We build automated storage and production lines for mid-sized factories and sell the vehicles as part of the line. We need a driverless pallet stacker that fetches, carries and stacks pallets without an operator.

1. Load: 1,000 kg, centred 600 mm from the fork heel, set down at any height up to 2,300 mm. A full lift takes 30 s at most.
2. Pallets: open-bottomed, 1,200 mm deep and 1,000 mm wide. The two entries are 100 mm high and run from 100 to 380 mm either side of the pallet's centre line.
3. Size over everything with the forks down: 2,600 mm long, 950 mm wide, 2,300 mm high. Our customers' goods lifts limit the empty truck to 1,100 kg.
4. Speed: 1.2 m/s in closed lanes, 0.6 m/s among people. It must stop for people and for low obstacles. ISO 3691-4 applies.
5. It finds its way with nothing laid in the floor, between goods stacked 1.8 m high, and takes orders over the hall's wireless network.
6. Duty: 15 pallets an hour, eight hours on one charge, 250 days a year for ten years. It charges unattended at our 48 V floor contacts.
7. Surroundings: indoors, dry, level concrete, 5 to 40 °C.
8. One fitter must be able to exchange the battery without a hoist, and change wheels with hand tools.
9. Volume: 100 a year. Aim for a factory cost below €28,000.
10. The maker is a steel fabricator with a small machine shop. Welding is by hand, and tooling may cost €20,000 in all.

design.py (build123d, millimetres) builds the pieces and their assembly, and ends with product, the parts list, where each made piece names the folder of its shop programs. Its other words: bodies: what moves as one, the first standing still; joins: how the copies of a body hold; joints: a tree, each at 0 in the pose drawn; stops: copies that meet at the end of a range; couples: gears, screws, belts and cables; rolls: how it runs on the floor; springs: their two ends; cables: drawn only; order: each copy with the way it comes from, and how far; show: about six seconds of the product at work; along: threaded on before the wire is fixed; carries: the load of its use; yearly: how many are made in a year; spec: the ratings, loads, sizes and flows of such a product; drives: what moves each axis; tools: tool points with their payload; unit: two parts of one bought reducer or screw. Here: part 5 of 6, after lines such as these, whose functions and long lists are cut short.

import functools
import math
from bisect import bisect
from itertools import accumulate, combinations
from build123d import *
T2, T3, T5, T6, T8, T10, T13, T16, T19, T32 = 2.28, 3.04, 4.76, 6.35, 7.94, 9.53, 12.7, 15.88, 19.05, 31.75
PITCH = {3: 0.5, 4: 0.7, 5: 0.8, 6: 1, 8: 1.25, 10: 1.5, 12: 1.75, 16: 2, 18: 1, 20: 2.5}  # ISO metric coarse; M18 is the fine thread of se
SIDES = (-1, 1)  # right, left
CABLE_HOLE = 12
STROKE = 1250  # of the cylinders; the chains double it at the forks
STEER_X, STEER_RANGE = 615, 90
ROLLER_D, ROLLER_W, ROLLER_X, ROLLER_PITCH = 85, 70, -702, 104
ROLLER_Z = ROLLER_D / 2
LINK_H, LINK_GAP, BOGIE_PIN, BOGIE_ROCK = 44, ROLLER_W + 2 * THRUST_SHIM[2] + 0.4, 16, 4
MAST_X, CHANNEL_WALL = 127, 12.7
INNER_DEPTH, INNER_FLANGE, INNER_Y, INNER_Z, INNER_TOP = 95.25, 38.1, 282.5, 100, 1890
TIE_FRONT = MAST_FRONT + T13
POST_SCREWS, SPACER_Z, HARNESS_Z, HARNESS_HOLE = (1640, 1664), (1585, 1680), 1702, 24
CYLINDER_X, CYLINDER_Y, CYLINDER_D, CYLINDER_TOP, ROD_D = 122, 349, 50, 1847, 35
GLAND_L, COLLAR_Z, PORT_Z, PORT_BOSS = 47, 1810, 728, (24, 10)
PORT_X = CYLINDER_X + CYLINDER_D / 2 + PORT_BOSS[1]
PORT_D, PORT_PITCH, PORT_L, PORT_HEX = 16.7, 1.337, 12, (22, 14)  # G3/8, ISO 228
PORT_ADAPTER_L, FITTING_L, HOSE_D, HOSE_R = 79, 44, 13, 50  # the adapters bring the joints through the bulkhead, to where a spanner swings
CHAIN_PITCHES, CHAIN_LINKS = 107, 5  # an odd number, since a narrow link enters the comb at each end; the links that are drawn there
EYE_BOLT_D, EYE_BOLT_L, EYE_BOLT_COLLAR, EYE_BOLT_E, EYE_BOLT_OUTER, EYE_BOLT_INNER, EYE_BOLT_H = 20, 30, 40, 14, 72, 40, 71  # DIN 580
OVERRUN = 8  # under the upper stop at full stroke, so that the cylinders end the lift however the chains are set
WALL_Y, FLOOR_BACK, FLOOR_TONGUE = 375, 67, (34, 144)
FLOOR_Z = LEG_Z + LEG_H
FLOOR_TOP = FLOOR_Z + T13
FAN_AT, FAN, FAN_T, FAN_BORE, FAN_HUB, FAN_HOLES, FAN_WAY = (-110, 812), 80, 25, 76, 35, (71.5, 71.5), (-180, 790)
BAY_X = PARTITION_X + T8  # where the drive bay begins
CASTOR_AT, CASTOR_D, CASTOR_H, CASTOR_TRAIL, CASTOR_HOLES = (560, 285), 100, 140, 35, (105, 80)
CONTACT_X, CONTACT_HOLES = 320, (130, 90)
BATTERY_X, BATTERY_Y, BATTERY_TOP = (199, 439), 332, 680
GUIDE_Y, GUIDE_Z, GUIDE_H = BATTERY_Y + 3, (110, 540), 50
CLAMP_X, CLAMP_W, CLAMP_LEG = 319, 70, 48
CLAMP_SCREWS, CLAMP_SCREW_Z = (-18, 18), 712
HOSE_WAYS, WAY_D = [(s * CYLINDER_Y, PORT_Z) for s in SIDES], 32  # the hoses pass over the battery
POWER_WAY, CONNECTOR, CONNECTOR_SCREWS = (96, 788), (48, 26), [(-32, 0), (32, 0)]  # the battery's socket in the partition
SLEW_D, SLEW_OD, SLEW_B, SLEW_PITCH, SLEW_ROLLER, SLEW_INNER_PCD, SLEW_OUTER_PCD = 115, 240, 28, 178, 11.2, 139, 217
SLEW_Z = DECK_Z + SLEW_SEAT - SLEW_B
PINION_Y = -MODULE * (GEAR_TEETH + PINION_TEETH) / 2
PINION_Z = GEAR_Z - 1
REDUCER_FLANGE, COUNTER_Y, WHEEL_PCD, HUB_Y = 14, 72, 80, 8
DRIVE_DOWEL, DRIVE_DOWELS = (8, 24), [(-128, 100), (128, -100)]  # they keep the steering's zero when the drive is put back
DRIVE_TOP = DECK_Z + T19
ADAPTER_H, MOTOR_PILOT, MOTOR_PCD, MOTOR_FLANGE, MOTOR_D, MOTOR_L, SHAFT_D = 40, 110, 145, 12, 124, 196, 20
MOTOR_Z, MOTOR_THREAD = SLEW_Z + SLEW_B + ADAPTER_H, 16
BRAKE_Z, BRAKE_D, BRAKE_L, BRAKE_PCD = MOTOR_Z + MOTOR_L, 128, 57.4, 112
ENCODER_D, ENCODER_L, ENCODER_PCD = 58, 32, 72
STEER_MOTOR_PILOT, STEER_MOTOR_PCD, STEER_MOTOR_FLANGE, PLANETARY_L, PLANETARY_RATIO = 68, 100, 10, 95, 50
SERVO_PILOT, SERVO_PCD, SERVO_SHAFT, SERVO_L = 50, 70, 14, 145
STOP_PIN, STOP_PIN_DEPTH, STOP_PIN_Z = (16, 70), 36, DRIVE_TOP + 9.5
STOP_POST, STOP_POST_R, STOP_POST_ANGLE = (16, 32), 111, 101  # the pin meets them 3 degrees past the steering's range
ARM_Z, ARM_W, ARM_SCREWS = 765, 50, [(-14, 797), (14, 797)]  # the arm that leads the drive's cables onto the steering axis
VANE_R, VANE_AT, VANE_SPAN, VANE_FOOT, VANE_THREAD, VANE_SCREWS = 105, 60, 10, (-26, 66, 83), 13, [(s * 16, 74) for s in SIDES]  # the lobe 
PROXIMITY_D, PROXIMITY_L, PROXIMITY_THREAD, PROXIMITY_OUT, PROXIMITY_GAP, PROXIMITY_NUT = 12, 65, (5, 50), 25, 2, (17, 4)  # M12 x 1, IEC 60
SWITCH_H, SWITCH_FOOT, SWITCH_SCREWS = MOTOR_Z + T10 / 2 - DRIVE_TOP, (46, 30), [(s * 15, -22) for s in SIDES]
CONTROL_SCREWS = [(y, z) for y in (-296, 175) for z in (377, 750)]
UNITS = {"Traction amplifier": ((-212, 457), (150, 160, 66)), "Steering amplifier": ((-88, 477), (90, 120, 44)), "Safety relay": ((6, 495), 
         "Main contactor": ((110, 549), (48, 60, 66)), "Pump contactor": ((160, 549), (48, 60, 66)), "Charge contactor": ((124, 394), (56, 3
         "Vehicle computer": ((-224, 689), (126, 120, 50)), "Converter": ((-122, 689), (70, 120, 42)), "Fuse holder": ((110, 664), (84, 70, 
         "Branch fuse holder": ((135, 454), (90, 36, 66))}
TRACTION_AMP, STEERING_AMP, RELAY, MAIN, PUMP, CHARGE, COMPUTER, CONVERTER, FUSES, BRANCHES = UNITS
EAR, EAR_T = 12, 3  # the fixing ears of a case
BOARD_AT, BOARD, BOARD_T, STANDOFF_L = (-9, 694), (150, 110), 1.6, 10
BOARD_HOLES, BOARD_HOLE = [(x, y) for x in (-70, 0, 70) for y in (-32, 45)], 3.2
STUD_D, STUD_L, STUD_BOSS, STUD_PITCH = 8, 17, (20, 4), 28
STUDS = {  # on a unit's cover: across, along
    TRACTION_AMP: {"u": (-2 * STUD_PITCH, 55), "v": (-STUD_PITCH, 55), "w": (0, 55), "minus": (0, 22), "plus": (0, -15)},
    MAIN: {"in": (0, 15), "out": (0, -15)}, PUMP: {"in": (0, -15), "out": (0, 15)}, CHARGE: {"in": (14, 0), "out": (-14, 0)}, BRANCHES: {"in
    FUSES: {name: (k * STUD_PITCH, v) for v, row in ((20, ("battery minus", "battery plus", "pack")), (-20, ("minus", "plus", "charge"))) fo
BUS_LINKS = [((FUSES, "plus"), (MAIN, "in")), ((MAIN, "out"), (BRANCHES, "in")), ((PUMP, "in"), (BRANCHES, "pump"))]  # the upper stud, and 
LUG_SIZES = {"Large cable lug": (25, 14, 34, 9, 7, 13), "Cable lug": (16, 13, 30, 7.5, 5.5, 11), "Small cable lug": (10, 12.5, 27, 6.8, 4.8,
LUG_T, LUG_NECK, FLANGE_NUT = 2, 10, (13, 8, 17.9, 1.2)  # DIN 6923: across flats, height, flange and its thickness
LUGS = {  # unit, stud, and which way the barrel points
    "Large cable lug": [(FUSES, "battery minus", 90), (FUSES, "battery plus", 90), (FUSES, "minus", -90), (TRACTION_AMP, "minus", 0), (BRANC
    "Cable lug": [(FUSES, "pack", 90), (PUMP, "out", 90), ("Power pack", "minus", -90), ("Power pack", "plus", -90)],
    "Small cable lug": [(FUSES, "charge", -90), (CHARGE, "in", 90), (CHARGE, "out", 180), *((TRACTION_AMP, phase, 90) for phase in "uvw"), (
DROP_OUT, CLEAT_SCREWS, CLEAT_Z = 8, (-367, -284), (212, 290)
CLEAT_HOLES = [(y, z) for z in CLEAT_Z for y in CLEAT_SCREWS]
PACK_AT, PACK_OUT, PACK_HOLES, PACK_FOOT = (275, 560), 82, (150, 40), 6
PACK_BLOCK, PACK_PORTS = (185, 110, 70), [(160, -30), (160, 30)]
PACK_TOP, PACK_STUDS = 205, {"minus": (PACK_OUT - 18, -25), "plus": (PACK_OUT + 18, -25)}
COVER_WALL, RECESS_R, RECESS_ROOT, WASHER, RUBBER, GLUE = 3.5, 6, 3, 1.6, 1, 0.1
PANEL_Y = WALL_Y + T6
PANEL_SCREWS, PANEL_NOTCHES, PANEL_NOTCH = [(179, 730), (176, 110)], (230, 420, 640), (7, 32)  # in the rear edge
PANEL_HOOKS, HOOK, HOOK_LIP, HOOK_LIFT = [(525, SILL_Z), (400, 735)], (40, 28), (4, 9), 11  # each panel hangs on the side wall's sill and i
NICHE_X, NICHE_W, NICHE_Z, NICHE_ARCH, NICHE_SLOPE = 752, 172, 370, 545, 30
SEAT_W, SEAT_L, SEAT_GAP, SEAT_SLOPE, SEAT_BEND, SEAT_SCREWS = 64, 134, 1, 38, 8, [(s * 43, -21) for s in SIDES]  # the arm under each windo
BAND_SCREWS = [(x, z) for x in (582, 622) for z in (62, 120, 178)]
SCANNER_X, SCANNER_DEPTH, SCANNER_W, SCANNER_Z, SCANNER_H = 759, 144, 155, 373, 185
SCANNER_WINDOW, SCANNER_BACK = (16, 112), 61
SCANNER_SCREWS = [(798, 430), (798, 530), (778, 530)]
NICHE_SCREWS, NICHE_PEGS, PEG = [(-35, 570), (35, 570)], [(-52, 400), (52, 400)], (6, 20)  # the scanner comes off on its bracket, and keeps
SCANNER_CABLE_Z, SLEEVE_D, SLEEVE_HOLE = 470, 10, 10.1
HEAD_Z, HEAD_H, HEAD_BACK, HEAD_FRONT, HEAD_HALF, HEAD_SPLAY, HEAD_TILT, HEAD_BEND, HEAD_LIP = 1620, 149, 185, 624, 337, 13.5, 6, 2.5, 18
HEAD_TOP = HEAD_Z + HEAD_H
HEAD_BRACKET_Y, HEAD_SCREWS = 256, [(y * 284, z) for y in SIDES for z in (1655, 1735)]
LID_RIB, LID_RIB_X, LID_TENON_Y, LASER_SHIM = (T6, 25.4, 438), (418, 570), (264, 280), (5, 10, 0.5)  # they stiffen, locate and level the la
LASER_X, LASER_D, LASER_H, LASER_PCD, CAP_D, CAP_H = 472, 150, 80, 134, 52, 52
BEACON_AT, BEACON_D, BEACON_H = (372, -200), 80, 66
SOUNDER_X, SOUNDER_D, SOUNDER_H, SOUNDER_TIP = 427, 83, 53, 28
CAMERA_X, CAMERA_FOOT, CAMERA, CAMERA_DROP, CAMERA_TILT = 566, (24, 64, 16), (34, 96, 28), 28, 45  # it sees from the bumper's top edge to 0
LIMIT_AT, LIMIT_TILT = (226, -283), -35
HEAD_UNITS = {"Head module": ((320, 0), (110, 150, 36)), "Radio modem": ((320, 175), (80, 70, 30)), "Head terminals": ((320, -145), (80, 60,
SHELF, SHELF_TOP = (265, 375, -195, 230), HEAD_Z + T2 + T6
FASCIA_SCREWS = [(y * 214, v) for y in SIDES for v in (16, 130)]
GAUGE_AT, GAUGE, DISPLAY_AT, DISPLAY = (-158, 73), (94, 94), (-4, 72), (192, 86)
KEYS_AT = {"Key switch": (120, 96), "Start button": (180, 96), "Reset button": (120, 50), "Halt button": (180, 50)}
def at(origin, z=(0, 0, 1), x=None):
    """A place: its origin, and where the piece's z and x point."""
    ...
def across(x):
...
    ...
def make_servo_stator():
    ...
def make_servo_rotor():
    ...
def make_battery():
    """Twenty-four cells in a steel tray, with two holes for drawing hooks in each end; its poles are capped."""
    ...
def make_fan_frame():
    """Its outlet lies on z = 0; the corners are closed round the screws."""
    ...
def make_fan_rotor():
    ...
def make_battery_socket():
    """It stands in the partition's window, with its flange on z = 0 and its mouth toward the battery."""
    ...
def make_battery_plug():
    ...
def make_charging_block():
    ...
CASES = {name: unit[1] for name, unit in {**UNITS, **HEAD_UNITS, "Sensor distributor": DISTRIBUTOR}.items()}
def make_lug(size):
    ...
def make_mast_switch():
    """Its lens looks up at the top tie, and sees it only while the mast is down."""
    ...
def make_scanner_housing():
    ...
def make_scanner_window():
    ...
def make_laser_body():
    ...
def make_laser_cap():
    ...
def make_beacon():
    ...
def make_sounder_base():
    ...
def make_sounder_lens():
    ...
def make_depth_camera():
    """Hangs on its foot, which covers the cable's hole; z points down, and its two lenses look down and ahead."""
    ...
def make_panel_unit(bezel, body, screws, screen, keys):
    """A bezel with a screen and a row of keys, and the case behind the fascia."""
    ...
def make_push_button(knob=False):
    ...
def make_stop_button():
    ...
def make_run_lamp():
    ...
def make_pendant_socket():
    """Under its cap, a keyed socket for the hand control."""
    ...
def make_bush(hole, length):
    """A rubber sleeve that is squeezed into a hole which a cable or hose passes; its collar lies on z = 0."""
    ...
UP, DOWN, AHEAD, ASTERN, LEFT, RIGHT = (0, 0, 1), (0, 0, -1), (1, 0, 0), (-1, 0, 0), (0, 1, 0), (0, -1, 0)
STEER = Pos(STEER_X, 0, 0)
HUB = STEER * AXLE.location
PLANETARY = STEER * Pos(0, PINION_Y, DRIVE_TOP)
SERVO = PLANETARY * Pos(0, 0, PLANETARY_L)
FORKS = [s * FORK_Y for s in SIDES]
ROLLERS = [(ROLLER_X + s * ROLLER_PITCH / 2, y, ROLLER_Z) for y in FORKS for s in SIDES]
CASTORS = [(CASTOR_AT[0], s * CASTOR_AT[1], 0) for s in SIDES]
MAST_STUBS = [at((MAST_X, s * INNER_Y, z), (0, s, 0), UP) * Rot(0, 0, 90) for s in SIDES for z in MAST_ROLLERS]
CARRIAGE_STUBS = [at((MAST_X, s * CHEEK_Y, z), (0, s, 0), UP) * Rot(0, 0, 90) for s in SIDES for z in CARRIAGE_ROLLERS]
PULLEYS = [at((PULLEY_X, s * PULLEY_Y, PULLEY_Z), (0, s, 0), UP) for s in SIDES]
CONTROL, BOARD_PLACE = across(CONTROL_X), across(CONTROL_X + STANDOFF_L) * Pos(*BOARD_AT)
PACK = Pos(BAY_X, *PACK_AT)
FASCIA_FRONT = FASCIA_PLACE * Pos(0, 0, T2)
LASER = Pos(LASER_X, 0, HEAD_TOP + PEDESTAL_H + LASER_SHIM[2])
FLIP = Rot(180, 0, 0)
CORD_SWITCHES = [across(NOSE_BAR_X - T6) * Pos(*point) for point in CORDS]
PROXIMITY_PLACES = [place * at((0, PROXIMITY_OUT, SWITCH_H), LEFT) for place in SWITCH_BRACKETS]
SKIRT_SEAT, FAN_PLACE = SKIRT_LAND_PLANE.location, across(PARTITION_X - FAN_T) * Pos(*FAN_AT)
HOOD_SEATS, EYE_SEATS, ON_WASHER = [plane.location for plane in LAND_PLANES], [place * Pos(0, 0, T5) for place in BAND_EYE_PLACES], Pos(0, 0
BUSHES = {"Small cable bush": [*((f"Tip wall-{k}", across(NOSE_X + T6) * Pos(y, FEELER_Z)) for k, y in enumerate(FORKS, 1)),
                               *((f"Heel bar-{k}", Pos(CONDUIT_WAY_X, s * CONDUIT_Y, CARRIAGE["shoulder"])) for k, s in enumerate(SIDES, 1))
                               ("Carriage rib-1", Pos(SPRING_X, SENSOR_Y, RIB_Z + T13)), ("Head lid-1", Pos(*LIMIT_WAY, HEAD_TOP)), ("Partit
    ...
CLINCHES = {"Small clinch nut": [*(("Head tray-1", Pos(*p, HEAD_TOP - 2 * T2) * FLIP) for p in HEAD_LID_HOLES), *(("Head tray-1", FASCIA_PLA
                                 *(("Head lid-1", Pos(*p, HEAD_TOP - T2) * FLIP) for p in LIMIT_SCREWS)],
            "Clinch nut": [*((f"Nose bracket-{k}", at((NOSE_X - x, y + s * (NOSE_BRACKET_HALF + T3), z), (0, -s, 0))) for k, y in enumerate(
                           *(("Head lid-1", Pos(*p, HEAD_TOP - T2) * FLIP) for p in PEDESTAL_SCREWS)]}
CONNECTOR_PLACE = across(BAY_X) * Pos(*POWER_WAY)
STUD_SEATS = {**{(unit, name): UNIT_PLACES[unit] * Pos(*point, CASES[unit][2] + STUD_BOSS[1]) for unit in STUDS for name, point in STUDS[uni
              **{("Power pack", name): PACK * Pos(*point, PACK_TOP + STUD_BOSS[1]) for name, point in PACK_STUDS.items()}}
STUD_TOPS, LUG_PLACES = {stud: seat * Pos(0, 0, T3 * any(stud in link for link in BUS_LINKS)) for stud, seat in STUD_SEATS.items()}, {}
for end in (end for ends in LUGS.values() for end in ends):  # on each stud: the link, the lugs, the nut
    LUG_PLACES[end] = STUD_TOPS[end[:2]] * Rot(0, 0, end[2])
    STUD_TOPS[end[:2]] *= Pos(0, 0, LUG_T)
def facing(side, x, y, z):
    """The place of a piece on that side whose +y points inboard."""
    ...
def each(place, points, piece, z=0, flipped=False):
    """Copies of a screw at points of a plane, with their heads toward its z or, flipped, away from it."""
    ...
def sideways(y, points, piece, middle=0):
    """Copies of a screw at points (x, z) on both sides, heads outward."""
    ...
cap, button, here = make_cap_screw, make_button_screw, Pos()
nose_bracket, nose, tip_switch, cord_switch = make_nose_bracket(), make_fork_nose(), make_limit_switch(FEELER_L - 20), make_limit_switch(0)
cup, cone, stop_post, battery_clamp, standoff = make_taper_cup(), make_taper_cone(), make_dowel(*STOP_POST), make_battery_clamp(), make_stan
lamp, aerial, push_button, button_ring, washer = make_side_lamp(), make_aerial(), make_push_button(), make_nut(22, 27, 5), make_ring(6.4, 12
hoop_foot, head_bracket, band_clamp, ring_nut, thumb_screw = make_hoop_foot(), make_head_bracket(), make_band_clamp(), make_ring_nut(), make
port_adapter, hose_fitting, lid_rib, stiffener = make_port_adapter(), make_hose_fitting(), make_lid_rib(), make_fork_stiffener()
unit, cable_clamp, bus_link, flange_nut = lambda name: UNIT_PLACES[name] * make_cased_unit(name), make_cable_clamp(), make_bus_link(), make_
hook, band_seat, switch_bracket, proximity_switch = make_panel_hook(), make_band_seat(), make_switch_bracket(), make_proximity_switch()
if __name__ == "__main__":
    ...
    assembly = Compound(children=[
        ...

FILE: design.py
        STEER * Pos(0, 0, BRAKE_Z + BRAKE_L) * make_encoder_disc(),  # Motor encoder disc-1
        *each(STEER, circle_of(ENCODER_PCD, 2, 90), cap(4, 8), BRAKE_Z + BRAKE_L + EAR_T),  # Encoder screw
        PLANETARY * make_planetary_case(),  # Planetary case-1
        PLANETARY * make_planetary_output(),  # Planetary output-1
        PLANETARY * make_planetary_input(),  # Planetary input-1
        *each(STEER, STEER_MOTOR_SCREWS, cap(6, 25), DRIVE_TOP + STEER_MOTOR_FLANGE),  # Planetary screw
        SERVO * make_servo_housing(),  # Steering motor housing-1
        SERVO * make_servo_stator(),  # Steering motor stator-1
        SERVO * make_servo_rotor(),  # Steering motor rotor-1
        *each(SERVO, circle_of(SERVO_PCD, 4, 45), cap(5, 16), 8),  # Steering motor screw
        STEER * Pos(0, PINION_Y, PINION_Z) * make_pinion(),  # Pinion-1
        STEER * Pos(0, PINION_Y, PINION_Z - 2) * make_ring(6.6, 25, 2),  # Pinion washer-1
        STEER * Pos(0, PINION_Y, PINION_Z - 2) * FLIP * cap(6, 16),  # Pinion screw-1
        STEER * Pos(0, 0, MOTOR_Z) * make_steering_vane(),  # Steering vane-1
        *each(STEER, VANE_SCREWS, cap(5, 20), MOTOR_Z + T10),  # Vane screw
        *[place * switch_bracket for place in SWITCH_BRACKETS],  # Switch bracket
        *[s for place in SWITCH_BRACKETS for s in each(place, SWITCH_SCREWS, cap(5, 10), T3)],  # Switch bracket screw
        PROXIMITY_PLACES[0] * proximity_switch,  # Steering switch-1
        PROXIMITY_PLACES[1] * proximity_switch,  # Height switch-1
        PROXIMITY_PLACES[2] * proximity_switch,  # Reference switch-1
        *[place * Pos(0, 0, z - PROXIMITY_OUT) * make_nut(PROXIMITY_D, *PROXIMITY_NUT) for place in PROXIMITY_PLACES for z in (0, -T3 - PROXIMITY_NUT[1])],  # Switch nut

        here * make_battery(),  # Battery-1
        lengthwise(GUIDE_Y, T6)[1] * Pos(CLAMP_X, 0) * make_battery_gate(),  # Battery gate-1
        *[facing(s, CLAMP_X, WALL_Y, BATTERY_TOP) * Rot(0, 0, 180) * battery_clamp for s in SIDES],  # Battery clamp
        *[at((CLAMP_X + x, s * (WALL_Y - T6), CLAMP_SCREW_Z), (0, -s, 0)) * cap(5, 12) for s in SIDES for x in CLAMP_SCREWS],  # Clamp screw
        CONNECTOR_PLACE * make_battery_socket(),  # Battery socket-1
        CONNECTOR_PLACE * make_battery_plug(),  # Battery plug-1
        *each(CONNECTOR_PLACE, CONNECTOR_SCREWS, cap(5, 10), EAR_T),  # Socket screw
        FAN_PLACE * make_fan_frame(),  # Fan frame-1
        FAN_PLACE * make_fan_rotor(),  # Fan rotor-1
        *each(FAN_PLACE, corners(FAN_HOLES), cap(4, 30), 0, True),  # Fan screw
        across(BAY_X) * make_cable_arm(),  # Cable arm-1
        *each(across(BAY_X), ARM_SCREWS, cap(6, 12), T6),  # Arm screw
        Pos(CONTACT_X, 0, FLOOR_Z) * make_charging_block(),  # Charging contacts-1
        *each(here, corners(CONTACT_HOLES, (CONTACT_X, 0)), cap(6, 16), FLOOR_Z - 8, True),  # Contact screw
        PACK * make_power_pack(),  # Power pack-1
        *each(across(BAY_X), corners(PACK_HOLES, PACK_AT), cap(8, 16), PACK_FOOT),  # Pack screw
        across(BAY_X) * make_control_plate(),  # Control plate-1
        *each(CONTROL, CONTROL_SCREWS, cap(6, 16)),  # Control plate screw
        unit("Traction amplifier"),  # Traction amplifier-1
        unit("Steering amplifier"),  # Steering amplifier-1
        unit("Safety relay"),  # Safety relay-1
        unit("Main contactor"),  # Main contactor-1
        unit("Pump contactor"),  # Pump contactor-1
        unit("Charge contactor"),  # Charge contactor-1
        unit("Vehicle computer"),  # Vehicle computer-1
        unit("Converter"),  # Converter-1
        unit("Fuse holder"),  # Fuse holder-1
        unit("Branch fuse holder"),  # Branch fuse holder-1
        *each(CONTROL, [p for u in UNITS.values() for p in unit_ears(*u)], cap(4, 8), EAR_T),  # Unit screw
        *[STUD_SEATS[upper] * bus_link for upper, _ in BUS_LINKS],  # Bus link
        *[LUG_PLACES[end] * make_lug("Large cable lug") for end in LUGS["Large cable lug"]],  # Large cable lug
        *[LUG_PLACES[end] * make_lug("Cable lug") for end in LUGS["Cable lug"]],  # Cable lug
        *[LUG_PLACES[end] * make_lug("Small cable lug") for end in LUGS["Small cable lug"]],  # Small cable lug
        *[place * flange_nut for place in STUD_TOPS.values()],  # Terminal nut
        *each(CONTROL, shifted(BOARD_HOLES, BOARD_AT), standoff),  # Standoff
        BOARD_PLACE * make_interface_board(),  # Interface board-1
        *each(BOARD_PLACE, BOARD_HOLES, cap(3, 6), BOARD_T),  # Board screw
        *[across(BAY_X) * Pos(0, z) * cable_clamp for z in CLEAT_Z],  # Cable clamp
        *each(across(BAY_X), CLEAT_HOLES, cap(6, 25), 18),  # Cable clamp screw
        *[place * make_bush(CABLE_HOLE, 10) for _, place in BUSHES["Small cable bush"]],  # Small cable bush
        *[place * make_bush(HARNESS_HOLE, 5) for _, place in BUSHES["Cable bush"]],  # Cable bush
        *[place * make_bush(WAY_D, 8) for _, place in BUSHES["Large cable bush"]],  # Large cable bush

        Pos(0, 0, HEAD_Z) * make_head_tray(),  # Head tray-1
        *[place * head_bracket for place in (at((TIE_FRONT + T6, 0, 0), ASTERN, RIGHT), across(TIE_FRONT))],  # Head bracket
        Pos(0, 0, SHELF_TOP - T6) * make_head_shelf(),  # Head shelf-1
        *[place * make_clinch_nut(4) for _, place in CLINCHES["Small clinch nut"]],  # Small clinch nut
        *[place * make_clinch_nut(5) for _, place in CLINCHES["Clinch nut"]],  # Clinch nut
        *each(across(TIE_FRONT), HEAD_SCREWS, cap(8, 16), T6),  # Head screw
        *[place * lamp for place in LAMP_PLACES],  # Side lamp
        *[s for place in LAMP_PLACES for s in each(place, FIXINGS, cap(4, 12), -T2, True)],  # Lamp screw
        Pos(SOUNDER_X, 0, HEAD_Z) * FLIP * make_sounder_base(),  # Sounder-1
        Pos(SOUNDER_X, 0, HEAD_Z - SOUNDER_H) * FLIP * make_sounder_lens(),  # Sounder lens-1
        *each(Pos(SOUNDER_X, 0, HEAD_Z), FIXINGS, cap(4, 12), T2),  # Sounder screw
        Pos(CAMERA_X, 0, HEAD_Z) * FLIP * make_depth_camera(),  # Depth camera-1
        *each(Pos(CAMERA_X, 0, HEAD_Z), FIXINGS, cap(4, 12), T2),  # Camera screw
        unit("Head module"),  # Head module-1
        unit("Radio modem"),  # Radio modem-1
        unit("Head terminals"),  # Head terminals-1
        *each(here, [p for u in HEAD_UNITS.values() for p in unit_ears(*u)], cap(4, 8), SHELF_TOP + EAR_T),  # Head unit screw
        FASCIA_PLACE * make_fascia(),  # Fascia-1
        *each(FASCIA_FRONT, FASCIA_SCREWS, button(4, 8)),  # Fascia screw
        FASCIA_FRONT * Pos(*GAUGE_AT) * make_panel_unit(GAUGE, GAUGE_BODY, GAUGE_SCREWS, 64, 1),  # Battery gauge-1
        FASCIA_FRONT * Pos(*DISPLAY_AT) * make_panel_unit(DISPLAY, DISPLAY_BODY, DISPLAY_SCREWS, 164, 6),  # Display-1
        *each(FASCIA_PLACE, shifted(GAUGE_SCREWS, GAUGE_AT) + shifted(DISPLAY_SCREWS, DISPLAY_AT), cap(3, 8), 0, True),  # Instrument screw
        FASCIA_FRONT * Pos(*KEYS_AT["Key switch"]) * make_push_button(True),  # Key switch-1
        FASCIA_FRONT * Pos(*KEYS_AT["Start button"]) * push_button,  # Start button-1
        FASCIA_FRONT * Pos(*KEYS_AT["Reset button"]) * push_button,  # Reset button-1
        FASCIA_FRONT * Pos(*KEYS_AT["Halt button"]) * push_button,  # Halt button-1
        *each(FASCIA_PLACE, KEYS_AT.values(), button_ring, -5),  # Button ring
        Pos(0, 0, HEAD_TOP - T2) * make_head_lid(),  # Head lid-1
        *[at((x, 0, HEAD_TOP - T2 - LID_RIB[1] / 2), LEFT) * lid_rib for x in LID_RIB_X],  # Lid rib
        *each(here, HEAD_LID_HOLES, button(4, 8), HEAD_TOP),  # Head lid screw
        Pos(LASER_X, 0, HEAD_TOP) * make_pedestal(),  # Pedestal-1
        *each(here, PEDESTAL_SCREWS, button(5, 8), HEAD_TOP + T2),  # Pedestal screw
        LASER * make_laser_body(),  # Navigation laser-1
        LASER * Pos(0, 0, LASER_H) * make_laser_cap(),  # Navigation laser cap-1
        *each(LASER, circle_of(LASER_PCD, 3, 60), make_ring(*LASER_SHIM), 0, True),  # Laser shim
        *each(LASER, circle_of(LASER_PCD, 3, 60), cap(5, 12), -LASER_SHIM[2] - T2, True),  # Laser screw
        Pos(*BEACON_AT, HEAD_TOP) * make_beacon(),  # Beacon-1
        *each(Pos(*BEACON_AT, HEAD_TOP), FIXINGS, cap(4, 12), -T2, True),  # Beacon screw
        *each(here, AERIALS, aerial, HEAD_TOP),  # Aerial
        *each(here, AERIALS, make_nut(12, 18, 6), HEAD_TOP - T2 - 6),  # Aerial nut
        Pos(*LIMIT_AT, HEAD_TOP) * make_mast_switch(),  # Mast switch-1
        *each(here, LIMIT_SCREWS, cap(4, 8), HEAD_TOP + EAR_T),  # Mast switch screw

        at((0, -PANEL_Y, 0), RIGHT) * make_right_panel(),  # Right panel-1
        at((0, PANEL_Y, 0), LEFT, ASTERN) * make_left_panel(),  # Left panel-1
        *[facing(s, x, PANEL_Y, z) * hook for s in SIDES for x, z in PANEL_HOOKS],  # Panel hook
        *sideways(PANEL_Y + T6 + WASHER, PANEL_SCREWS, button(6, 14)),  # Panel screw
        here * make_skirt(),  # Skirt-1
        *[place * washer for place in [SKIRT_SEAT, *HOOD_SEATS, *EYE_SEATS, *sideways(PANEL_Y + T6, PANEL_SCREWS, Pos())]],  # Cover washer
        SKIRT_SEAT * ON_WASHER * button(6, 12),  # Skirt screw-1
        *[place * cord_switch for place in CORD_SWITCHES],  # Bumper switch
        *[place * Pos(0, 0, T6 + COVER_WALL) * make_nut(16, 24, 8) for place in CORD_SWITCHES],  # Bumper switch nut
        HOOD_PLANE.location * make_hood(),  # Hood-1
        *[place * ON_WASHER * button(6, 12) for place in HOOD_SEATS],  # Hood screw
        here * make_tongue(),  # Tongue-1
        BUTTON_ARMS[0] * make_button_arm(),  # Button arm-1
        BUTTON_ARMS[1] * make_lamp_arm(),  # Lamp arm-1
        *[s for place in BUTTON_ARMS for s in each(place, SEAT_SCREWS, cap(6, 12), T5)],  # Arm screw
        HOOD_BUTTONS[0] * make_stop_button(),  # Emergency stop button-1
        HOOD_BUTTONS[1] * make_run_lamp(),  # Run lamp-1
        HOOD_BUTTONS[2] * make_pendant_socket(),  # Pendant socket-1
        *[place * Pos(0, 0, -T5 - 5) * button_ring for place in HOOD_BUTTONS],  # Button ring

        LID_PLACE * make_battery_lid(),  # Battery lid-1
        *[place * Pos(0, 0, COVER_WALL) * make_ring(4.3, 10, RUBBER) for place in LID_SCREWS],  # Lid washer
        *[place * Pos(0, 0, COVER_WALL + RUBBER) * thumb_screw for place in LID_SCREWS],  # Lid screw
        *each(across(NICHE_X), NICHE_SCREWS + NICHE_PEGS, make_ring(6.4, SLEEVE_D, COVER_WALL), -COVER_WALL),  # Hood sleeve
        across(NICHE_X) * make_scanner_bracket(),  # Scanner bracket-1
        *each(across(NICHE_X), NICHE_SCREWS, button(6, 16), T3),  # Bracket screw
        *each(across(NICHE_X), NICHE_PEGS, make_dowel(*PEG), 2 * T3 - PEG[1]),  # Bracket peg
        Pos(SCANNER_X, 0, SCANNER_Z) * make_scanner_housing(),  # Obstacle scanner-1
        Pos(SCANNER_X + SCANNER_BACK + 4, 0, SCANNER_Z) * make_scanner_window(),  # Scanner window-1
        *sideways(SCANNER_W / 2 + T3, SCANNER_SCREWS, button(6, 12)),  # Scanner screw
        *[place * band_seat for place in lengthwise(PANEL_Y, T6)],  # Band seat
        BAND_PLACE * make_bumper_band(),  # Bumper band-1
        *[place * band_clamp for place in lengthwise(PANEL_Y + T6 + T5, T2)],  # Band clamp
        *sideways(PANEL_Y + T6 + T5 + T2, BAND_SCREWS, button(6, 20)),  # Band screw
        *[place * ON_WASHER * button(6, 14) for place in EYE_SEATS],  # Eye screw
        *[place * Pos(0, 0, -0.06) * FLIP * ring_nut for place in BAND_EYE_PLACES],  # Cord eye
    ])


# ---------------------------------------------------------------- product

def named(piece, *numbers):
    """The names of copies: one count, or a list of their numbers."""
    return [f"{piece}-{k}" for k in (numbers[0] if numbers and not isinstance(numbers[0], int) else range(1, (numbers or (1,))[0] + 1))]


def made(material, finish, *names):
    return {name: {"folder": name.lower().replace(" ", "_"), "material": material, "finish": finish} for name in names}


def bought(name, finish, grams, material="steel", threads=()):
    return {"bought": name, "finish": finish, "grams": grams, "material": material, **({"threads": list(threads)} if threads else {})}


def threads(d, points, z0, z1, male=False, plane=Plane.XY, pitch=None):
    return [{"male": male, "d": d, "pitch": pitch or PITCH[d], "from": tuple(plane.from_local_coords((*p, z0))), "to": tuple(plane.from_local_coords((*p, z1)))} for p in points]


S355, BLACK, CHARCOAL, SILVER, PALE, YELLOW = "structural steel S355", "#26292b paint", "#3a3f42 paint", "#c3c8bf paint", "#ccd0c0 paint", "#e8b80c paint"
MIDDLE = [(0, 0)]
REDUCER = "helical bevel wheel reducer 30:1, 300 N m, 600 N m in an emergency stop, oil bath, taper roller bearings 30207"
TRACTION = "traction motor 48 V 1.2 kW 3000 rpm, 3.8 N m, 11.5 N m peak"
STEERING, STEERING_GEAR = "servo motor 48 V 400 W 3000 rpm, 1.27 N m, 3.8 N m peak, with absolute multi-turn encoder", "planetary reducer 50:1, two stages, frame 80, 110 N m"
CYLINDER = "single-acting hydraulic cylinder, plunger 35 x 1250, 180 bar, with wiper, rod seal and burst valve"
CASTOR, WHEEL = "sprung swivel castor, top plate 130 x 105, 100 x 40 polyurethane, 300 kg", "drive wheel 230 x 75, polyurethane on cast iron, 1200 kg"
SLEW, BRAKE = "bolted crossed roller bearing 115 x 240 x 28, static 135 kN", "spring-applied brake with hand release, 16 N m, 24 V, bore 20, 128 x 57.4, flange"
ENCODER, NAVIGATOR = "redundant incremental encoder 58 mm, hollow shaft 10, two separate channels of 1024 pulses, 24 V", "navigation laser scanner 24 V 12 W, 6 turns a second, with its motor and encoder, Ethernet"
SCANNER, SOUNDER = "obstacle laser scanner 180 degrees, 24 V 20 W, with switched stop and warning fields", "sounder with flashing lamp 24 V 3 W"
MAST_ROLLER, CARRIAGE_ROLLER = (f"sealed mast guide bearing {d} x 22, bore 35, full complement" for d in (88.4, 69.35))  # one of the graded sizes is picked to suit each channel
BLOWER = "axial fan 80 x 80 x 25, 24 V 2.4 W, 64 m3/h, brushless, ribbed frame"
PULLEY_BALLS = "deep groove ball bearing 6305-2RS, 25 x 62 x 17, static 11.6 kN"
BUSH = threads(16, MIDDLE, 0, 20, True)
PORT_STUD = threads(PORT_D, MIDDLE, 0, 1 - PORT_L, True, pitch=PORT_PITCH)
STUD_THREADS = {unit: threads(STUD_D, points.values(), z + STUD_BOSS[1], z + STUD_BOSS[1] + STUD_L, True)
                for unit, points, z in [*((unit, STUDS[unit], CASES[unit][2]) for unit in STUDS), ("Power pack", PACK_STUDS, PACK_TOP)]}
PROXIMITY_STEM = threads(PROXIMITY_D, MIDDLE, *(-z for z in PROXIMITY_THREAD), True, pitch=1)
BUTTON_THREAD = threads(22, MIDDLE, -13, -0.5, True, pitch=1.5)
STANDARD = {
    "ISO4762 M3x6": ["Board screw"], "ISO4762 M3x8": ["Instrument screw"], "ISO4762 M4x8": ["Encoder screw", "Unit screw", "Distributor screw", "Head unit screw", "Mast switch screw"],
    "ISO4762 M4x12": ["Lamp screw", "Sounder screw", "Beacon screw", "Camera screw"], "ISO4762 M4x30": ["Fan screw"], "ISO4762 M5x10": ["Clip screw", "Socket screw", "Switch bracket screw"], "ISO4762 M5x12": ["Laser screw", "Clamp screw"],
    "ISO4762 M5x16": ["Steering motor screw"], "ISO4762 M5x20": ["Vane screw"], "ISO4762 M6x12": ["Wire screw", "Arm screw"],
    "ISO4762 M6x16": ["Pin screw", "Height encoder screw", "Pinion screw", "Contact screw", "Control plate screw", "Pad screw"], "ISO4762 M6x25": ["Planetary screw", "Cable clamp screw"],
    "ISO4762 M6x30": ["Post foot screw"], "ISO4762 M6x45": ["Post screw"], "ISO4762 M6x70": ["Brake screw"],
    "ISO4762 M8x16": ["Head screw", "Castor screw", "Pack screw"], "ISO4762 M8x25": ["Motor screw"], "ISO4762 M8x30": ["Slewing screw", "Gear screw", "Adapter screw"],
    "ISO4762 M10x25": ["Wheel screw"], "ISO4762 M10x30": ["Drive screw"], "ISO4762 M12x30": ["Cylinder screw"], "ISO4762 M12x35": ["Reducer screw"],
    "ISO7380 M4x8": ["Fascia screw", "Head lid screw"], "ISO7380 M5x8": ["Pedestal screw"], "ISO7380 M5x10": ["Nose screw"],
    "ISO7380 M6x12": ["Skirt screw", "Hood screw", "Scanner screw", "Heel screw"], "ISO7380 M6x14": ["Eye screw", "Panel screw"], "ISO7380 M6x16": ["Bracket screw"], "ISO7380 M6x20": ["Band screw"],
    "ISO7380 M10x50": ["Rod screw"], "ISO4032 M16": ["Anchor nut"], "ISO4035 M16": ["Tip switch nut", "Bumper switch nut"], "ISO4035 M12": ["Aerial nut"],
    "CLINCH M4": ["Small clinch nut"], "CLINCH M5": ["Clinch nut"], "ISO7089 M6": ["Cover washer"], "DIN6799 12": ["Bogie clip"],
    "BEARING 6204": ["Roller bearing inner ring", "Roller bearing outer ring"]}

PIECES = {
    **made(S355, BLACK, "Floor plate", "Leg bar", "Leg plate", "Bulkhead", "Partition", "Side wall", "Open side wall", "Castor plate", "Deck web", "Deck", "Nose bar", "Hood bracket", "Battery guide", "Cable hanger",
           "Outer upright", "Cylinder guard", "Cylinder collar", "Outer tie", "Head post", "Post spacer", "Anchor block", "Eye block", "Inner upright", "Top tie", "Foot tie",
           "Tie gusset", "Pulley lug", "Roller stub", "Drive plate", "Scanner post", "Skirt bracket", "Button arm", "Lamp arm"),
    **made("mild steel S235", BLACK, "Lid sill"),
    **made(S355, CHARCOAL, "Carriage plate", "Carriage cheek", "Carriage rib", "Heel bar", "Heel rib", "Fork", "Fork doubler", "Fork stiffener", "Tip plate", "Tip wall"),
    **made("mild steel S235", CHARCOAL, "Hoop", "Hoop foot", "Fork conduit", "Nose bracket", "Fork nose"),
    **made("mild steel S235", "blackened steel", "Roller spacer"), **made("acetal (POM)", "white plastic", "Thrust pad"), **made("spring steel", "steel", "Cable spring"),
    **made(S355, "zinc steel", "Bogie link"), **made("mild steel S235", "zinc steel", "Battery clamp", "Battery gate", "Cable arm", "Switch bracket", "Steering vane"),
    **made("alloy steel 42CrMo4", "blackened steel", "Roller axle", "Bogie pin", "Pulley pin", "Chain anchor", "Ring gear", "Pinion"),
    **made("steel C45", "blackened steel", "Chain pulley"), **made("aluminium 6061-T6", "aluminium", "Motor adapter"), **made("phosphor bronze", "bronze", "Guide pad"),
    **made("aluminium 5052-H32", "aluminium", "Control plate", "Pedestal"), **made("copper", "tin", "Bus link"),
    **made("mild steel S235", PALE, "Head bracket", "Head shelf", "Lid rib"), **made("steel DC01", PALE, "Head tray", "Head lid", "Fascia"),
    **made("steel DC01", YELLOW, "Band clamp"), **made("steel DC01", "#2f86c8 paint", "Scanner bracket"),
    **made("ABS", CHARCOAL, "Hood", "Battery lid"), **made("ABS", SILVER, "Right panel", "Left panel", "Band seat", "Skirt", "Tongue"), **made("ABS", "grey plastic", "Panel hook"),
    **made("PC", "#e8b80c plastic", "Bumper band"), **made("FR4", "green", "Interface board"),
    **{name: {"bought": size + " with nylon patch" * name.endswith("screw") * size.startswith("ISO")} for size, names in STANDARD.items() for name in names},
    "Lifting eye": bought("eye bolt DIN580 M20, 1200 kg, steel C15E, zinc-plated", "zinc steel", 419, "forged steel C15E", threads(EYE_BOLT_D, MIDDLE, -EYE_BOLT_L, 0, True)),
    "Cord eye": bought("ring nut DIN582 M6, zinc-plated", "zinc steel", 25, threads=threads(6, MIDDLE, 0, 9)),
    "Standoff": bought("hexagon standoff M3 x 10, male and female, brass", "brass", 2, "brass", threads(3, MIDDLE, 0, -6, True) + threads(3, MIDDLE, STANDOFF_L, STANDOFF_L - 7)),
    **{name: bought(f"hardened dowel pin {d} m6 x {length}, ISO 8734", "ground steel", round(0.0062 * d * d * length), "hardened steel")
       for name, (d, length) in (("Steering stop pin", STOP_PIN), ("Steering stop post", STOP_POST), ("Drive dowel", DRIVE_DOWEL), ("Bracket peg", PEG))},
    "Anchor pin": bought("headed anchor pin 5.94 x 35 for leaf chain BL534, hardened, with split pin hole", "blackened steel", 8.5, "hardened steel"),
    "Pin cotter": {**bought("opened split pin ISO1234 1.6 x 12, in 6 mm pin, zinc-plated steel", "zinc steel", 0.19, "mild steel"), "flexible": True},
    "Stud pin": bought("slotted spring pin ISO 8752 4 x 26, heavy duty", "blackened steel", 1.6, "spring steel"),
    "Axle pin": bought("slotted spring pin ISO 8752 4 x 40, heavy duty", "blackened steel", 2.4, "spring steel"),
    "Bogie bush": bought("wrapped plain bush ISO 3547 16 x 18 x 10, steel with PTFE lining", "zinc steel", 4),
    "Cable collar": bought("two-piece clamp collar for a cable of 5, 25 x 10", "black plastic", 6, "PA6"),
    "Pulley bearing inner ring": bought(PULLEY_BALLS, "ground steel", 55, "bearing steel"), "Pulley bearing outer ring": bought(PULLEY_BALLS, "ground steel", 180, "bearing steel"),
    **{name: bought("shim ring DIN988 20 x 28 x 1", "steel", 2.4) for name in ("Roller shim", "Axle shim")},
    "Hood sleeve": bought("spacer sleeve 6.4 x 10 x 3.5", "zinc steel", 1.3),
    "Lid washer": bought("rubber washer 4.3 x 10 x 1", "black rubber", 0.1, "rubber EPDM"), "Laser shim": bought("shim ring DIN988 5 x 10 x 0.5", "steel", 0.2),
    "Lid screw": bought("knurled thumb screw M4 x 12, low, head 16 x 3.5, with nylon patch", "blackened steel", 6.3, threads=threads(4, MIDDLE, 0, -12, True)),
    "Pulley shim": bought("shim ring DIN988 25 x 35 x 2", "steel", 7.4), "Pinion washer": bought("large washer 6.6 x 25 x 2", "zinc steel", 7),
    "Load roller": bought("load roller 85 x 70, polyurethane on steel, for two bearings 6204", "#8a5a3c plastic", 1050, "polyurethane on steel"),
    "Castor head": bought(CASTOR, "zinc steel", 700), "Castor fork": bought(CASTOR, "zinc steel", 1100), "Castor wheel": bought(CASTOR, "#8a5a3c plastic", 1100, "polyurethane on cast iron"),
    "Mast roller hub": bought(MAST_ROLLER, "ground steel", 160), "Mast roller": bought(MAST_ROLLER, "ground steel", 700),
    "Carriage roller hub": bought(CARRIAGE_ROLLER, "ground steel", 160), "Carriage roller": bought(CARRIAGE_ROLLER, "ground steel", 310),
    "Cylinder barrel": bought(CYLINDER, BLACK, 12900, threads=threads(12, MIDDLE, FLOOR_TOP, FLOOR_TOP + 24)
                              + threads(PORT_D, [(0, PORT_Z)], PORT_X - CYLINDER_X, PORT_X - CYLINDER_X - PORT_L, plane=Plane.YZ, pitch=PORT_PITCH)),
    "Port adapter": bought("long hydraulic adapter G3/8 male to female, 79 long, 315 bar, with bonded seal", "zinc steel", 170,
                           threads=PORT_STUD + threads(PORT_D, MIDDLE, PORT_ADAPTER_L, PORT_ADAPTER_L - PORT_L, pitch=PORT_PITCH)),
    "Hose fitting": bought("swivel hose end G3/8, crimped on hose 1SC DN6, 225 bar", "zinc steel", 90, threads=PORT_STUD),
    "Cylinder rod": bought(CYLINDER, "chrome", 10400, threads=threads(10, MIDDLE, INNER_TOP, INNER_TOP - 24)),
    "Chain end": bought(f"leaf chain BL534, laced 3 x 4, {CHAIN_PITCHES} pitches of 15.875, breaks at 58 kN", "blackened steel", 125),
    "Power pack": bought("hydraulic power pack 48 V 2.2 kW with thermal switch, gear pump 6 l/min, relief 170 bar, check valve, proportional lowering valve 24 V with hand knob, tank 3.8 l",
                         "#3c4044 paint", 21000, threads=threads(PORT_D, PACK_PORTS, PACK_BLOCK[2] / 2, PACK_BLOCK[2] / 2 - PORT_L, pitch=PORT_PITCH) + STUD_THREADS["Power pack"]),
    "Fan frame": bought(BLOWER, "black plastic", 55, "PBT-GF30"), "Fan rotor": bought(BLOWER, "dark grey plastic", 30, "PBT-GF30"),
    "Slewing bearing outer ring": bought(SLEW, "ground steel", 3971, "bearing steel"),
    "Slewing bearing inner ring": bought(SLEW, "ground steel", 2829, "bearing steel", threads(8, circle_of(SLEW_INNER_PCD, 12), SLEW_B, 0)),
    "Reducer case": bought(REDUCER, "#55606a paint", 11500, "cast iron"), "Reducer input": bought(REDUCER, "ground steel", 500), "Reducer countershaft": bought(REDUCER, "ground steel", 1650),
    "Reducer axle": bought(REDUCER, "ground steel", 2600, threads=threads(10, circle_of(WHEEL_PCD, 5), HUB_Y, 22)),
    "Axle bearing cup": bought(REDUCER, "ground steel", 130), "Axle bearing cone": bought(REDUCER, "ground steel", 200), "Axle seal": bought(REDUCER, "black rubber", 12, "rubber NBR"),
    "Drive wheel centre": bought(WHEEL, "#55606a paint", 4700, "cast iron"), "Drive wheel tyre": bought(WHEEL, "#8a5a3c plastic", 1050, "polyurethane"),
    "Traction motor housing": bought(TRACTION, "#2b2e31 paint", 3200, "aluminium", threads(6, circle_of(BRAKE_PCD, 3), MOTOR_L, MOTOR_L - 16)),
    "Traction motor stator": bought(TRACTION, "copper", 6200), "Traction motor rotor": bought(TRACTION, "steel", 4100),
    "Brake body": bought(BRAKE, "zinc steel", 3200, threads=threads(4, circle_of(ENCODER_PCD, 2, 90), BRAKE_L, BRAKE_L - 8)), "Brake disc": bought(BRAKE, "blackened steel", 255),
    "Motor encoder": bought(ENCODER, "aluminium", 200, "aluminium"), "Motor encoder disc": bought(ENCODER, "steel", 30),
    "Steering motor housing": bought(STEERING, "#2b2e31 paint", 450, "aluminium"), "Steering motor stator": bought(STEERING, "copper", 750), "Steering motor rotor": bought(STEERING, "steel", 550),
    "Planetary case": bought(STEERING_GEAR, "blackened steel", 2300, threads=threads(5, circle_of(SERVO_PCD, 4, 45), PLANETARY_L, PLANETARY_L - 12)),
    "Planetary output": bought(STEERING_GEAR, "ground steel", 850, threads=threads(6, MIDDLE, PINION_Z + 0.5 - DRIVE_TOP, PINION_Z + 18.5 - DRIVE_TOP)),
    "Planetary input": bought(STEERING_GEAR, "ground steel", 130),
    "Battery": bought("traction battery 48 V 120 Ah, 24 lead-acid cells in a steel tray, insulated links and poles", "#2e3338 paint", 210000, "lead-acid cells in steel"),
    "Battery socket": bought("battery socket, two poles, 175 A, panel mount", "grey plastic", 150, "PC"), "Battery plug": bought("battery plug, two poles, 175 A", "grey plastic", 170, "PC"),
    "Charging contacts": bought("charging contact block, two poles, 60 V 100 A", "copper", 1100, "copper on insulator"),
    "Traction amplifier": bought("traction servo amplifier 48 V, 35 A, 100 A peak, CAN, with safe torque off, an encoder output and M8 studs", "aluminium", 2200, "aluminium", STUD_THREADS[TRACTION_AMP]),
    "Steering amplifier": bought("steering servo amplifier 48 V, 12 A, 30 A peak, CAN, with safe torque off", "aluminium", 700, "aluminium"),
    "Safety relay": bought("configurable safety relay, two channels, 24 V, with monitored reset, feedback loops, two-encoder speed monitor and serial port", "yellow plastic", 380, "PA6"),
    "Main contactor": bought("main contactor 48 V 150 A, coil 24 V, with mirror contact, precharge resistor and M8 studs", "black plastic", 450, "PA6", STUD_THREADS[MAIN]),
    "Pump contactor": bought("pump contactor 48 V 100 A, coil 24 V, M8 studs", "black plastic", 450, "PA6", STUD_THREADS[PUMP]),
    "Charge contactor": bought("charge contactor 48 V 80 A, coil 24 V, M8 studs", "black plastic", 280, "PA6", STUD_THREADS[CHARGE]),
    "Vehicle computer": bought("vehicle computer 24 V 15 W with CAN, Ethernet, serial port and digital inputs and outputs", "#4a5560 paint", 900, "aluminium"),
    "Converter": bought("isolated DC converter 48 V to 24 V, 300 W, with enable input, low-voltage cut-off and fused outputs", "aluminium", 600, "aluminium"),
    "Fuse holder": bought("fuse holder with fuses 125 A, 63 A and 10 A, a negative bar and M8 studs", "black plastic", 380, "PA6", STUD_THREADS[FUSES]),
    "Branch fuse holder": bought("fuse holder with fuses 80 A and 20 A, M8 studs", "black plastic", 180, "PA6", STUD_THREADS[BRANCHES]),
    **{size: bought(f"tubular crimp terminal {LUG_SIZES[size][0]} mm2, M8, long palm", "tin", grams, "copper, tinned") for size, grams in zip(LUG_SIZES, (6.6, 5, 4.2))},
    "Terminal nut": bought("serrated flange nut M8, class 8, zinc plated, DIN 6923", "zinc steel", 7.9, threads=threads(STUD_D, MIDDLE, 0, FLANGE_NUT[1])),
    "Head terminals": bought("passive terminal box with six sockets, 24 V", "yellow plastic", 130, "PA6"),
    "Head module": bought("CAN input and output module 24 V with terminals", "grey plastic", 450, "PA6"),
    "Radio modem": bought("wireless LAN client 24 V 3 W with two aerial sockets and a two-port Ethernet switch", "#4a5560 paint", 250, "aluminium"),
    "Height encoder": bought("draw-wire encoder 3000 mm, absolute, CAN, 24 V", "aluminium", 800, "aluminium"),
    "Sensor distributor": bought("sensor distributor with one M12 and three M8 sockets, 24 V", "yellow plastic", 110, "PA6"),
    "Load sensor": bought("photoelectric sensor M18, 24 V", "nickel", 70, "brass", threads(18, MIDDLE, 1, T19, True)),
    "Tip switch": bought("limit switch with spring feeler, bush M16, 2 NC with positive opening, 24 V", "#8d9296 paint", 120, "zinc", BUSH),
    "Bumper switch": bought("slack-cord safety switch with tensioning eye, opens under 8 N, bush M16, 2 NC, 24 V", "zinc steel", 130, "zinc", BUSH),
    **{name: bought("inductive safety switch M12, enables at 0.5 to 4, two tested outputs, PL d, 24 V", "nickel", 45, "brass", PROXIMITY_STEM) for name in ("Steering switch", "Height switch")},
    "Reference switch": bought("inductive proximity switch M12, range 8, 24 V", "#3c5c9c plastic", 20, "PBT", PROXIMITY_STEM),
    "Switch nut": bought("thin nut M12 x 1 for a sensor, 17 across, with locking teeth", "nickel", 4.6, "brass", threads(PROXIMITY_D, MIDDLE, 0, PROXIMITY_NUT[1], pitch=1)),
    "Mast switch": bought("photoelectric proximity switch on its bracket, range 100, 24 V", "#d5d8d0 plastic", 160, "PA6"),
    "Obstacle scanner": bought(SCANNER, "#2f86c8 paint", 4200, "aluminium",
                               [t for s in SIDES for t in threads(6, [(x - SCANNER_X, z - SCANNER_Z) for x, z in SCANNER_SCREWS], s * SCANNER_W / 2, s * (SCANNER_W / 2 - 12), plane=Plane.XZ)]),
    "Scanner window": bought(SCANNER, "#0e0e10 plastic", 300, "PC"),
    "Navigation laser": bought(NAVIGATOR, "#2b2e31 paint", 2800, "aluminium", threads(5, circle_of(LASER_PCD, 3, 60), 0, 12)), "Navigation laser cap": bought(NAVIGATOR, "#dc3c44 paint", 200, "aluminium"),
    "Depth camera": bought("stereo depth camera 24 V 8 W, 85 x 55 degrees, with its own evaluation and a switched stop field", "#2b2e31 paint", 250, "aluminium", threads(4, FIXINGS, 0, 11)),
    "Side lamp": bought("amber signal lamp 24 V 3 W", "#e2521c plastic", 70, "PC", threads(4, FIXINGS, 0, 11)),
    "Beacon": bought("red flashing beacon 24 V 3 W", "#d42c3c plastic", 160, "PC", threads(4, FIXINGS, 0, 11)),
    "Sounder": bought(SOUNDER, "#d5d8d0 plastic", 170, "ABS", threads(4, FIXINGS, 0, 11)), "Sounder lens": bought(SOUNDER, "#8c1c28 plastic", 40, "PC"),
    "Aerial": bought("whip aerial 2.4 GHz with stud M12", "black plastic", 40, "PA6", threads(12, MIDDLE, 0, -12, True)),
    "Battery gauge": bought("battery gauge, panel mount, 24 V 1 W, CAN", "#24272a plastic", 180, "ABS", threads(3, GAUGE_SCREWS, 0, 7)),
    "Display": bought("operator display with keypad, 24 V 4 W, CAN", "#565c60 plastic", 450, "ABS", threads(3, DISPLAY_SCREWS, 0, 7)),
    "Key switch": bought("key selector switch 22 mm, off, automatic, closed lanes and manual, 60 V 3 A", "chrome", 40, "zinc", BUTTON_THREAD), "Start button": bought("lit push button 22 mm, amber", "#f08a1c plastic", 15, "PA6", BUTTON_THREAD),
    "Reset button": bought("push button 22 mm, blue", "#1c48a8 plastic", 15, "PA6", BUTTON_THREAD), "Halt button": bought("push button 22 mm, red", "#d43c34 plastic", 15, "PA6", BUTTON_THREAD),
    "Emergency stop button": bought("emergency stop button 22 mm, 40 mm head, twist release, 2 NC, 24 V 3 A", "#dc2c30 plastic", 28, "PA6", BUTTON_THREAD),
    "Run lamp": bought("signal lamp 22 mm, green, 24 V", "#2c9c5c plastic", 18, "PA6", BUTTON_THREAD),
    "Pendant socket": bought("panel socket 22 mm, eight poles, keyed, with cap", "black plastic", 20, "PA6", BUTTON_THREAD),
    "Button ring": bought("fixing ring M22 x 1.5 for a panel button", "black plastic", 2, "PA6", threads(22, MIDDLE, 0, 5, pitch=1.5)),
    **{name: bought(f"rubber sleeve grommet for a hole of {d}", "black rubber", d / 12, "rubber EPDM") for name, d in (("Small cable bush", CABLE_HOLE), ("Cable bush", HARNESS_HOLE), ("Large cable bush", WAY_D))},
    "Cable clip": bought("P-clip 5 mm, band 12 wide, M5", "zinc steel", 5), "Cable clamp": bought("cable clamp for nine cables, 4 to 10 across", "black plastic", 20, "PA6"),
}

BODIES = {
    "chassis": ["Floor plate-1"],
    "inner mast": [*named("Inner upright", 2), "Top tie-1", "Foot tie-1", *named("Tie gusset", 2), *named("Guide pad", 2), *named("Pad screw", 4), *named("Pulley lug", 4),
                   *named("Roller stub", 4), *named("Roller shim", 4), *named("Thrust pad", 4), *named("Mast roller hub", 4), *named("Cylinder rod", 2), *named("Rod screw", 2), *named("Pulley pin", 2), *named("Pin screw", 2),
                   *named("Pulley shim", 8), *named("Pulley bearing inner ring", 4)],
    "carriage": ["Carriage plate-1", "Carriage rib-1", "Load sensor-1", "Sensor distributor-1", "Wire screw-1", "Cable spring-1", "Cable collar-1", *named("Carriage roller hub", 4),
                 *named("Roller stub", range(5, 9)), *named("Roller shim", range(5, 9)), *named("Thrust pad", range(5, 9)), *named("Nose screw", 8), *named("Clinch nut", 8),
                 *named("Anchor nut", (3, 4, 7, 8, 11, 12)), *(c for p in ("Anchor block", "Chain anchor", "Anchor pin", "Pin cotter", "Stud pin", "Chain end") for c in named(p, (3, 4))),
                 *(c for p in ("Carriage cheek", "Heel bar", "Hoop", "Hoop foot", "Fork", "Fork conduit", "Tip plate", "Tip wall", "Nose bracket", "Fork nose", "Tip switch", "Tip switch nut", "Distributor screw", "Heel screw") for c in named(p, 2)),
                 *named("Fork doubler", 4), *named("Fork stiffener", 4), *named("Heel rib", 4), *named("Small cable bush", 5)],
    "steering head": ["Slewing bearing inner ring-1", "Ring gear-1", *named("Gear screw", 6), "Motor adapter-1", *named("Adapter screw", 6), "Steering stop pin-1", "Reducer case-1",
                      *named("Axle bearing cup", 2), "Axle seal-1", *named("Reducer screw", 4), "Traction motor housing-1", "Traction motor stator-1", *named("Motor screw", 4),
                      "Brake body-1", *named("Brake screw", 3), "Motor encoder-1", *named("Encoder screw", 2), "Steering vane-1", *named("Vane screw", 2)],
    "steering rotor": ["Steering motor rotor-1", "Planetary input-1"],
    "steering pinion": ["Planetary output-1", "Pinion-1", "Pinion washer-1", "Pinion screw-1"],
    "drive wheel": ["Reducer axle-1", *named("Axle bearing cone", 2), "Drive wheel centre-1", "Drive wheel tyre-1", *named("Wheel screw", 5)],
    "traction rotor": ["Traction motor rotor-1", "Reducer input-1", "Brake disc-1", "Motor encoder disc-1"],
    "countershaft": ["Reducer countershaft-1"],
    "laser cap": ["Navigation laser cap-1"]}
JOINTS = []


def hinge(name, on, origin, axis, copies=None, moves=None, **more):
    if copies:
        BODIES[name] = copies
    JOINTS.append({"name": name, "type": "hinge", "on": on, "moves": moves or name, "at": tuple(origin), "axis": axis, **more})


def pair(k):
    """The numbers of the two copies that belong to number k."""
    return 2 * k - 1, 2 * k


JOINTS += [{"name": name, "type": "slide", "on": on, "moves": moves, "at": (MAST_X, 0, INNER_Z), "axis": UP, "range": [0, travel]}
           for name, on, moves, travel in (("lift", "chassis", "inner mast", STROKE), ("forks", "inner mast", "carriage", STROKE + OVERRUN))]
hinge("steering", "chassis", (STEER_X, 0, SLEW_Z), UP, moves="steering head", range=[-STEER_RANGE, STEER_RANGE])
hinge("steering pinion", "chassis", (STEER_X, PINION_Y, PINION_Z), UP)
hinge("steering rotor", "chassis", SERVO.position, UP)
hinge("traction", "steering head", HUB.position, LEFT, moves="drive wheel")
hinge("traction rotor", "steering head", (STEER_X, 0, MOTOR_Z), UP)
hinge("countershaft", "steering head", (STEER_X, COUNTER_Y, HELICAL_Z[0]), UP)
hinge("laser", "chassis", LASER.position, UP, moves="laser cap")
hinge("fan", "chassis", FAN_PLACE.position, AHEAD, ["Fan rotor-1"])
for k in (1, 2):
    hinge(f"pulley {k}", "inner mast", PULLEYS[k - 1].position, LEFT, [f"Chain pulley-{k}", *named("Pulley bearing outer ring", pair(k))])
    # The floor rocks the bogie and limits it; it has no stop of its own
    hinge(f"bogie {k}", "chassis", (ROLLER_X, FORKS[k - 1], ROLLER_Z), LEFT, range=[-BOGIE_ROCK, BOGIE_ROCK], holds_by="load",
          copies=[*(c for p in ("Bogie link", "Bogie bush", "Roller axle", "Roller spacer") for c in named(p, pair(k))),
                  *(c for p in ("Roller bearing inner ring", "Axle shim", "Axle pin") for c in named(p, range(4 * k - 3, 4 * k + 1)))])
    hinge(f"castor {k}", "chassis", CASTORS[k - 1], UP, [f"Castor fork-{k}"])
    hinge(f"castor wheel {k}", f"castor {k}", Vector(CASTORS[k - 1]) + (-CASTOR_TRAIL, 0, CASTOR_D / 2), LEFT, [f"Castor wheel-{k}"])
for k in range(1, 5):
    hinge(f"load roller {k}", f"bogie {(k + 1) // 2}", ROLLERS[k - 1], LEFT, [f"Load roller-{k}", *named("Roller bearing outer ring", pair(k))])
    hinge(f"mast roller {k}", "inner mast", MAST_STUBS[k - 1].position, LEFT, [f"Mast roller-{k}"])
    hinge(f"carriage roller {k}", "carriage", CARRIAGE_STUBS[k - 1].position, LEFT, [f"Carriage roller-{k}"])


def joined(how, copy, *others):
    return [[copy, other, how] for other in others]


JOINS = [*joined("weld", "Floor plate-1", *named("Leg bar", 4), "Bulkhead-1", "Partition-1", "Head post-1", *named("Cable hanger", 2)), *joined("weld", "Deck-1", "Partition-1"),
         *(j for wall in ("Bulkhead-1", "Partition-1") for j in joined("weld", wall, *named("Battery guide", 2))),
         *joined("weld", "Bulkhead-1", "Lid sill-1"), *joined("weld", "Nose bar-1", "Skirt bracket-1"), *joined("weld", "Head lid-1", *named("Lid rib", 2)),
         *joined("glue", "Skirt-1", "Tongue-1"), *joined("glue", "Hood-1", *named("Hood sleeve", 4)), *joined("press", "Scanner bracket-1", *named("Bracket peg", 2)),
         *joined("weld", "Outer tie-1", "Eye block-1"), *joined("weld", "Head tray-1", *named("Head bracket", 2), "Head shelf-1"), *joined("weld", "Carriage rib-1", "Carriage plate-1"),
         *joined("press", "Steering stop pin-1", "Motor adapter-1"), *joined("press", "Drive plate-1", *named("Steering stop post", 2)), *joined("press", "Deck-1", *named("Drive dowel", 2)),
         *joined("rests", "Battery-1", "Floor plate-1"),
         *joined("snap", "Battery plug-1", "Battery socket-1"),
         *([f"{piece}-{k}", wall, "press"] for piece, places in {**BUSHES, **CLINCHES}.items() for k, (wall, _) in enumerate(places, 1))]
for k in (1, 2):
    JOINS += [*(j for plate in named("Leg plate", pair(k)) for j in joined("weld", plate, *named("Leg bar", pair(k)))),
              *joined("weld", ("Side wall-1", "Open side wall-1")[k - 1], "Floor plate-1", "Bulkhead-1", "Partition-1", f"Castor plate-{k}", "Nose bar-1"),
              *joined("glue", ("Side wall-1", "Open side wall-1")[k - 1], f"Band seat-{k}"), *joined("glue", ("Right panel-1", "Left panel-1")[k - 1], *named("Panel hook", pair(k))),
              *joined("weld", f"Deck web-{k}", "Partition-1", f"Castor plate-{k}", "Deck-1"), *joined("weld", f"Hood bracket-{k}", "Partition-1"),
              *joined("weld", f"Outer upright-{k}", "Floor plate-1", "Bulkhead-1", "Outer tie-1", f"Cylinder guard-{k}", f"Cylinder collar-{k}"),
              *joined("weld", f"Anchor block-{k}", "Outer tie-1"), *joined("weld", f"Cylinder guard-{k}", "Bulkhead-1"),
              *joined("weld", f"Inner upright-{k}", "Top tie-1", "Foot tie-1", *named("Roller stub", pair(k))),
              *joined("weld", "Top tie-1", f"Tie gusset-{k}", *named("Pulley lug", (k, k + 2))),
              *joined("weld", f"Carriage cheek-{k}", "Carriage plate-1", "Carriage rib-1", f"Anchor block-{k + 2}", *named("Roller stub", pair(k + 2))),
              *joined("weld", f"Heel bar-{k}", "Carriage plate-1", f"Carriage cheek-{k}", *named("Heel rib", pair(k))), *joined("weld", "Carriage plate-1", *named("Heel rib", pair(k))),
              *joined("weld", f"Hoop foot-{k}", "Carriage plate-1", f"Hoop-{k}"), *joined("weld", "Carriage plate-1", f"Hoop-{k}", f"Fork-{k}"),
              *(j for strip in ("Fork doubler", "Fork stiffener") for c in named(strip, pair(k)) for j in joined("weld", c, "Carriage plate-1", f"Fork-{k}")),
              *joined("weld", f"Fork-{k}", f"Tip plate-{k}", f"Fork conduit-{k}"), *joined("weld", f"Tip wall-{k}", f"Fork-{k}", f"Tip plate-{k}", f"Nose bracket-{k}"),
              *joined("press", f"Chain pulley-{k}", *named("Pulley bearing outer ring", pair(k))), *joined("snap", f"Bogie pin-{k}", *named("Bogie clip", pair(k)))]
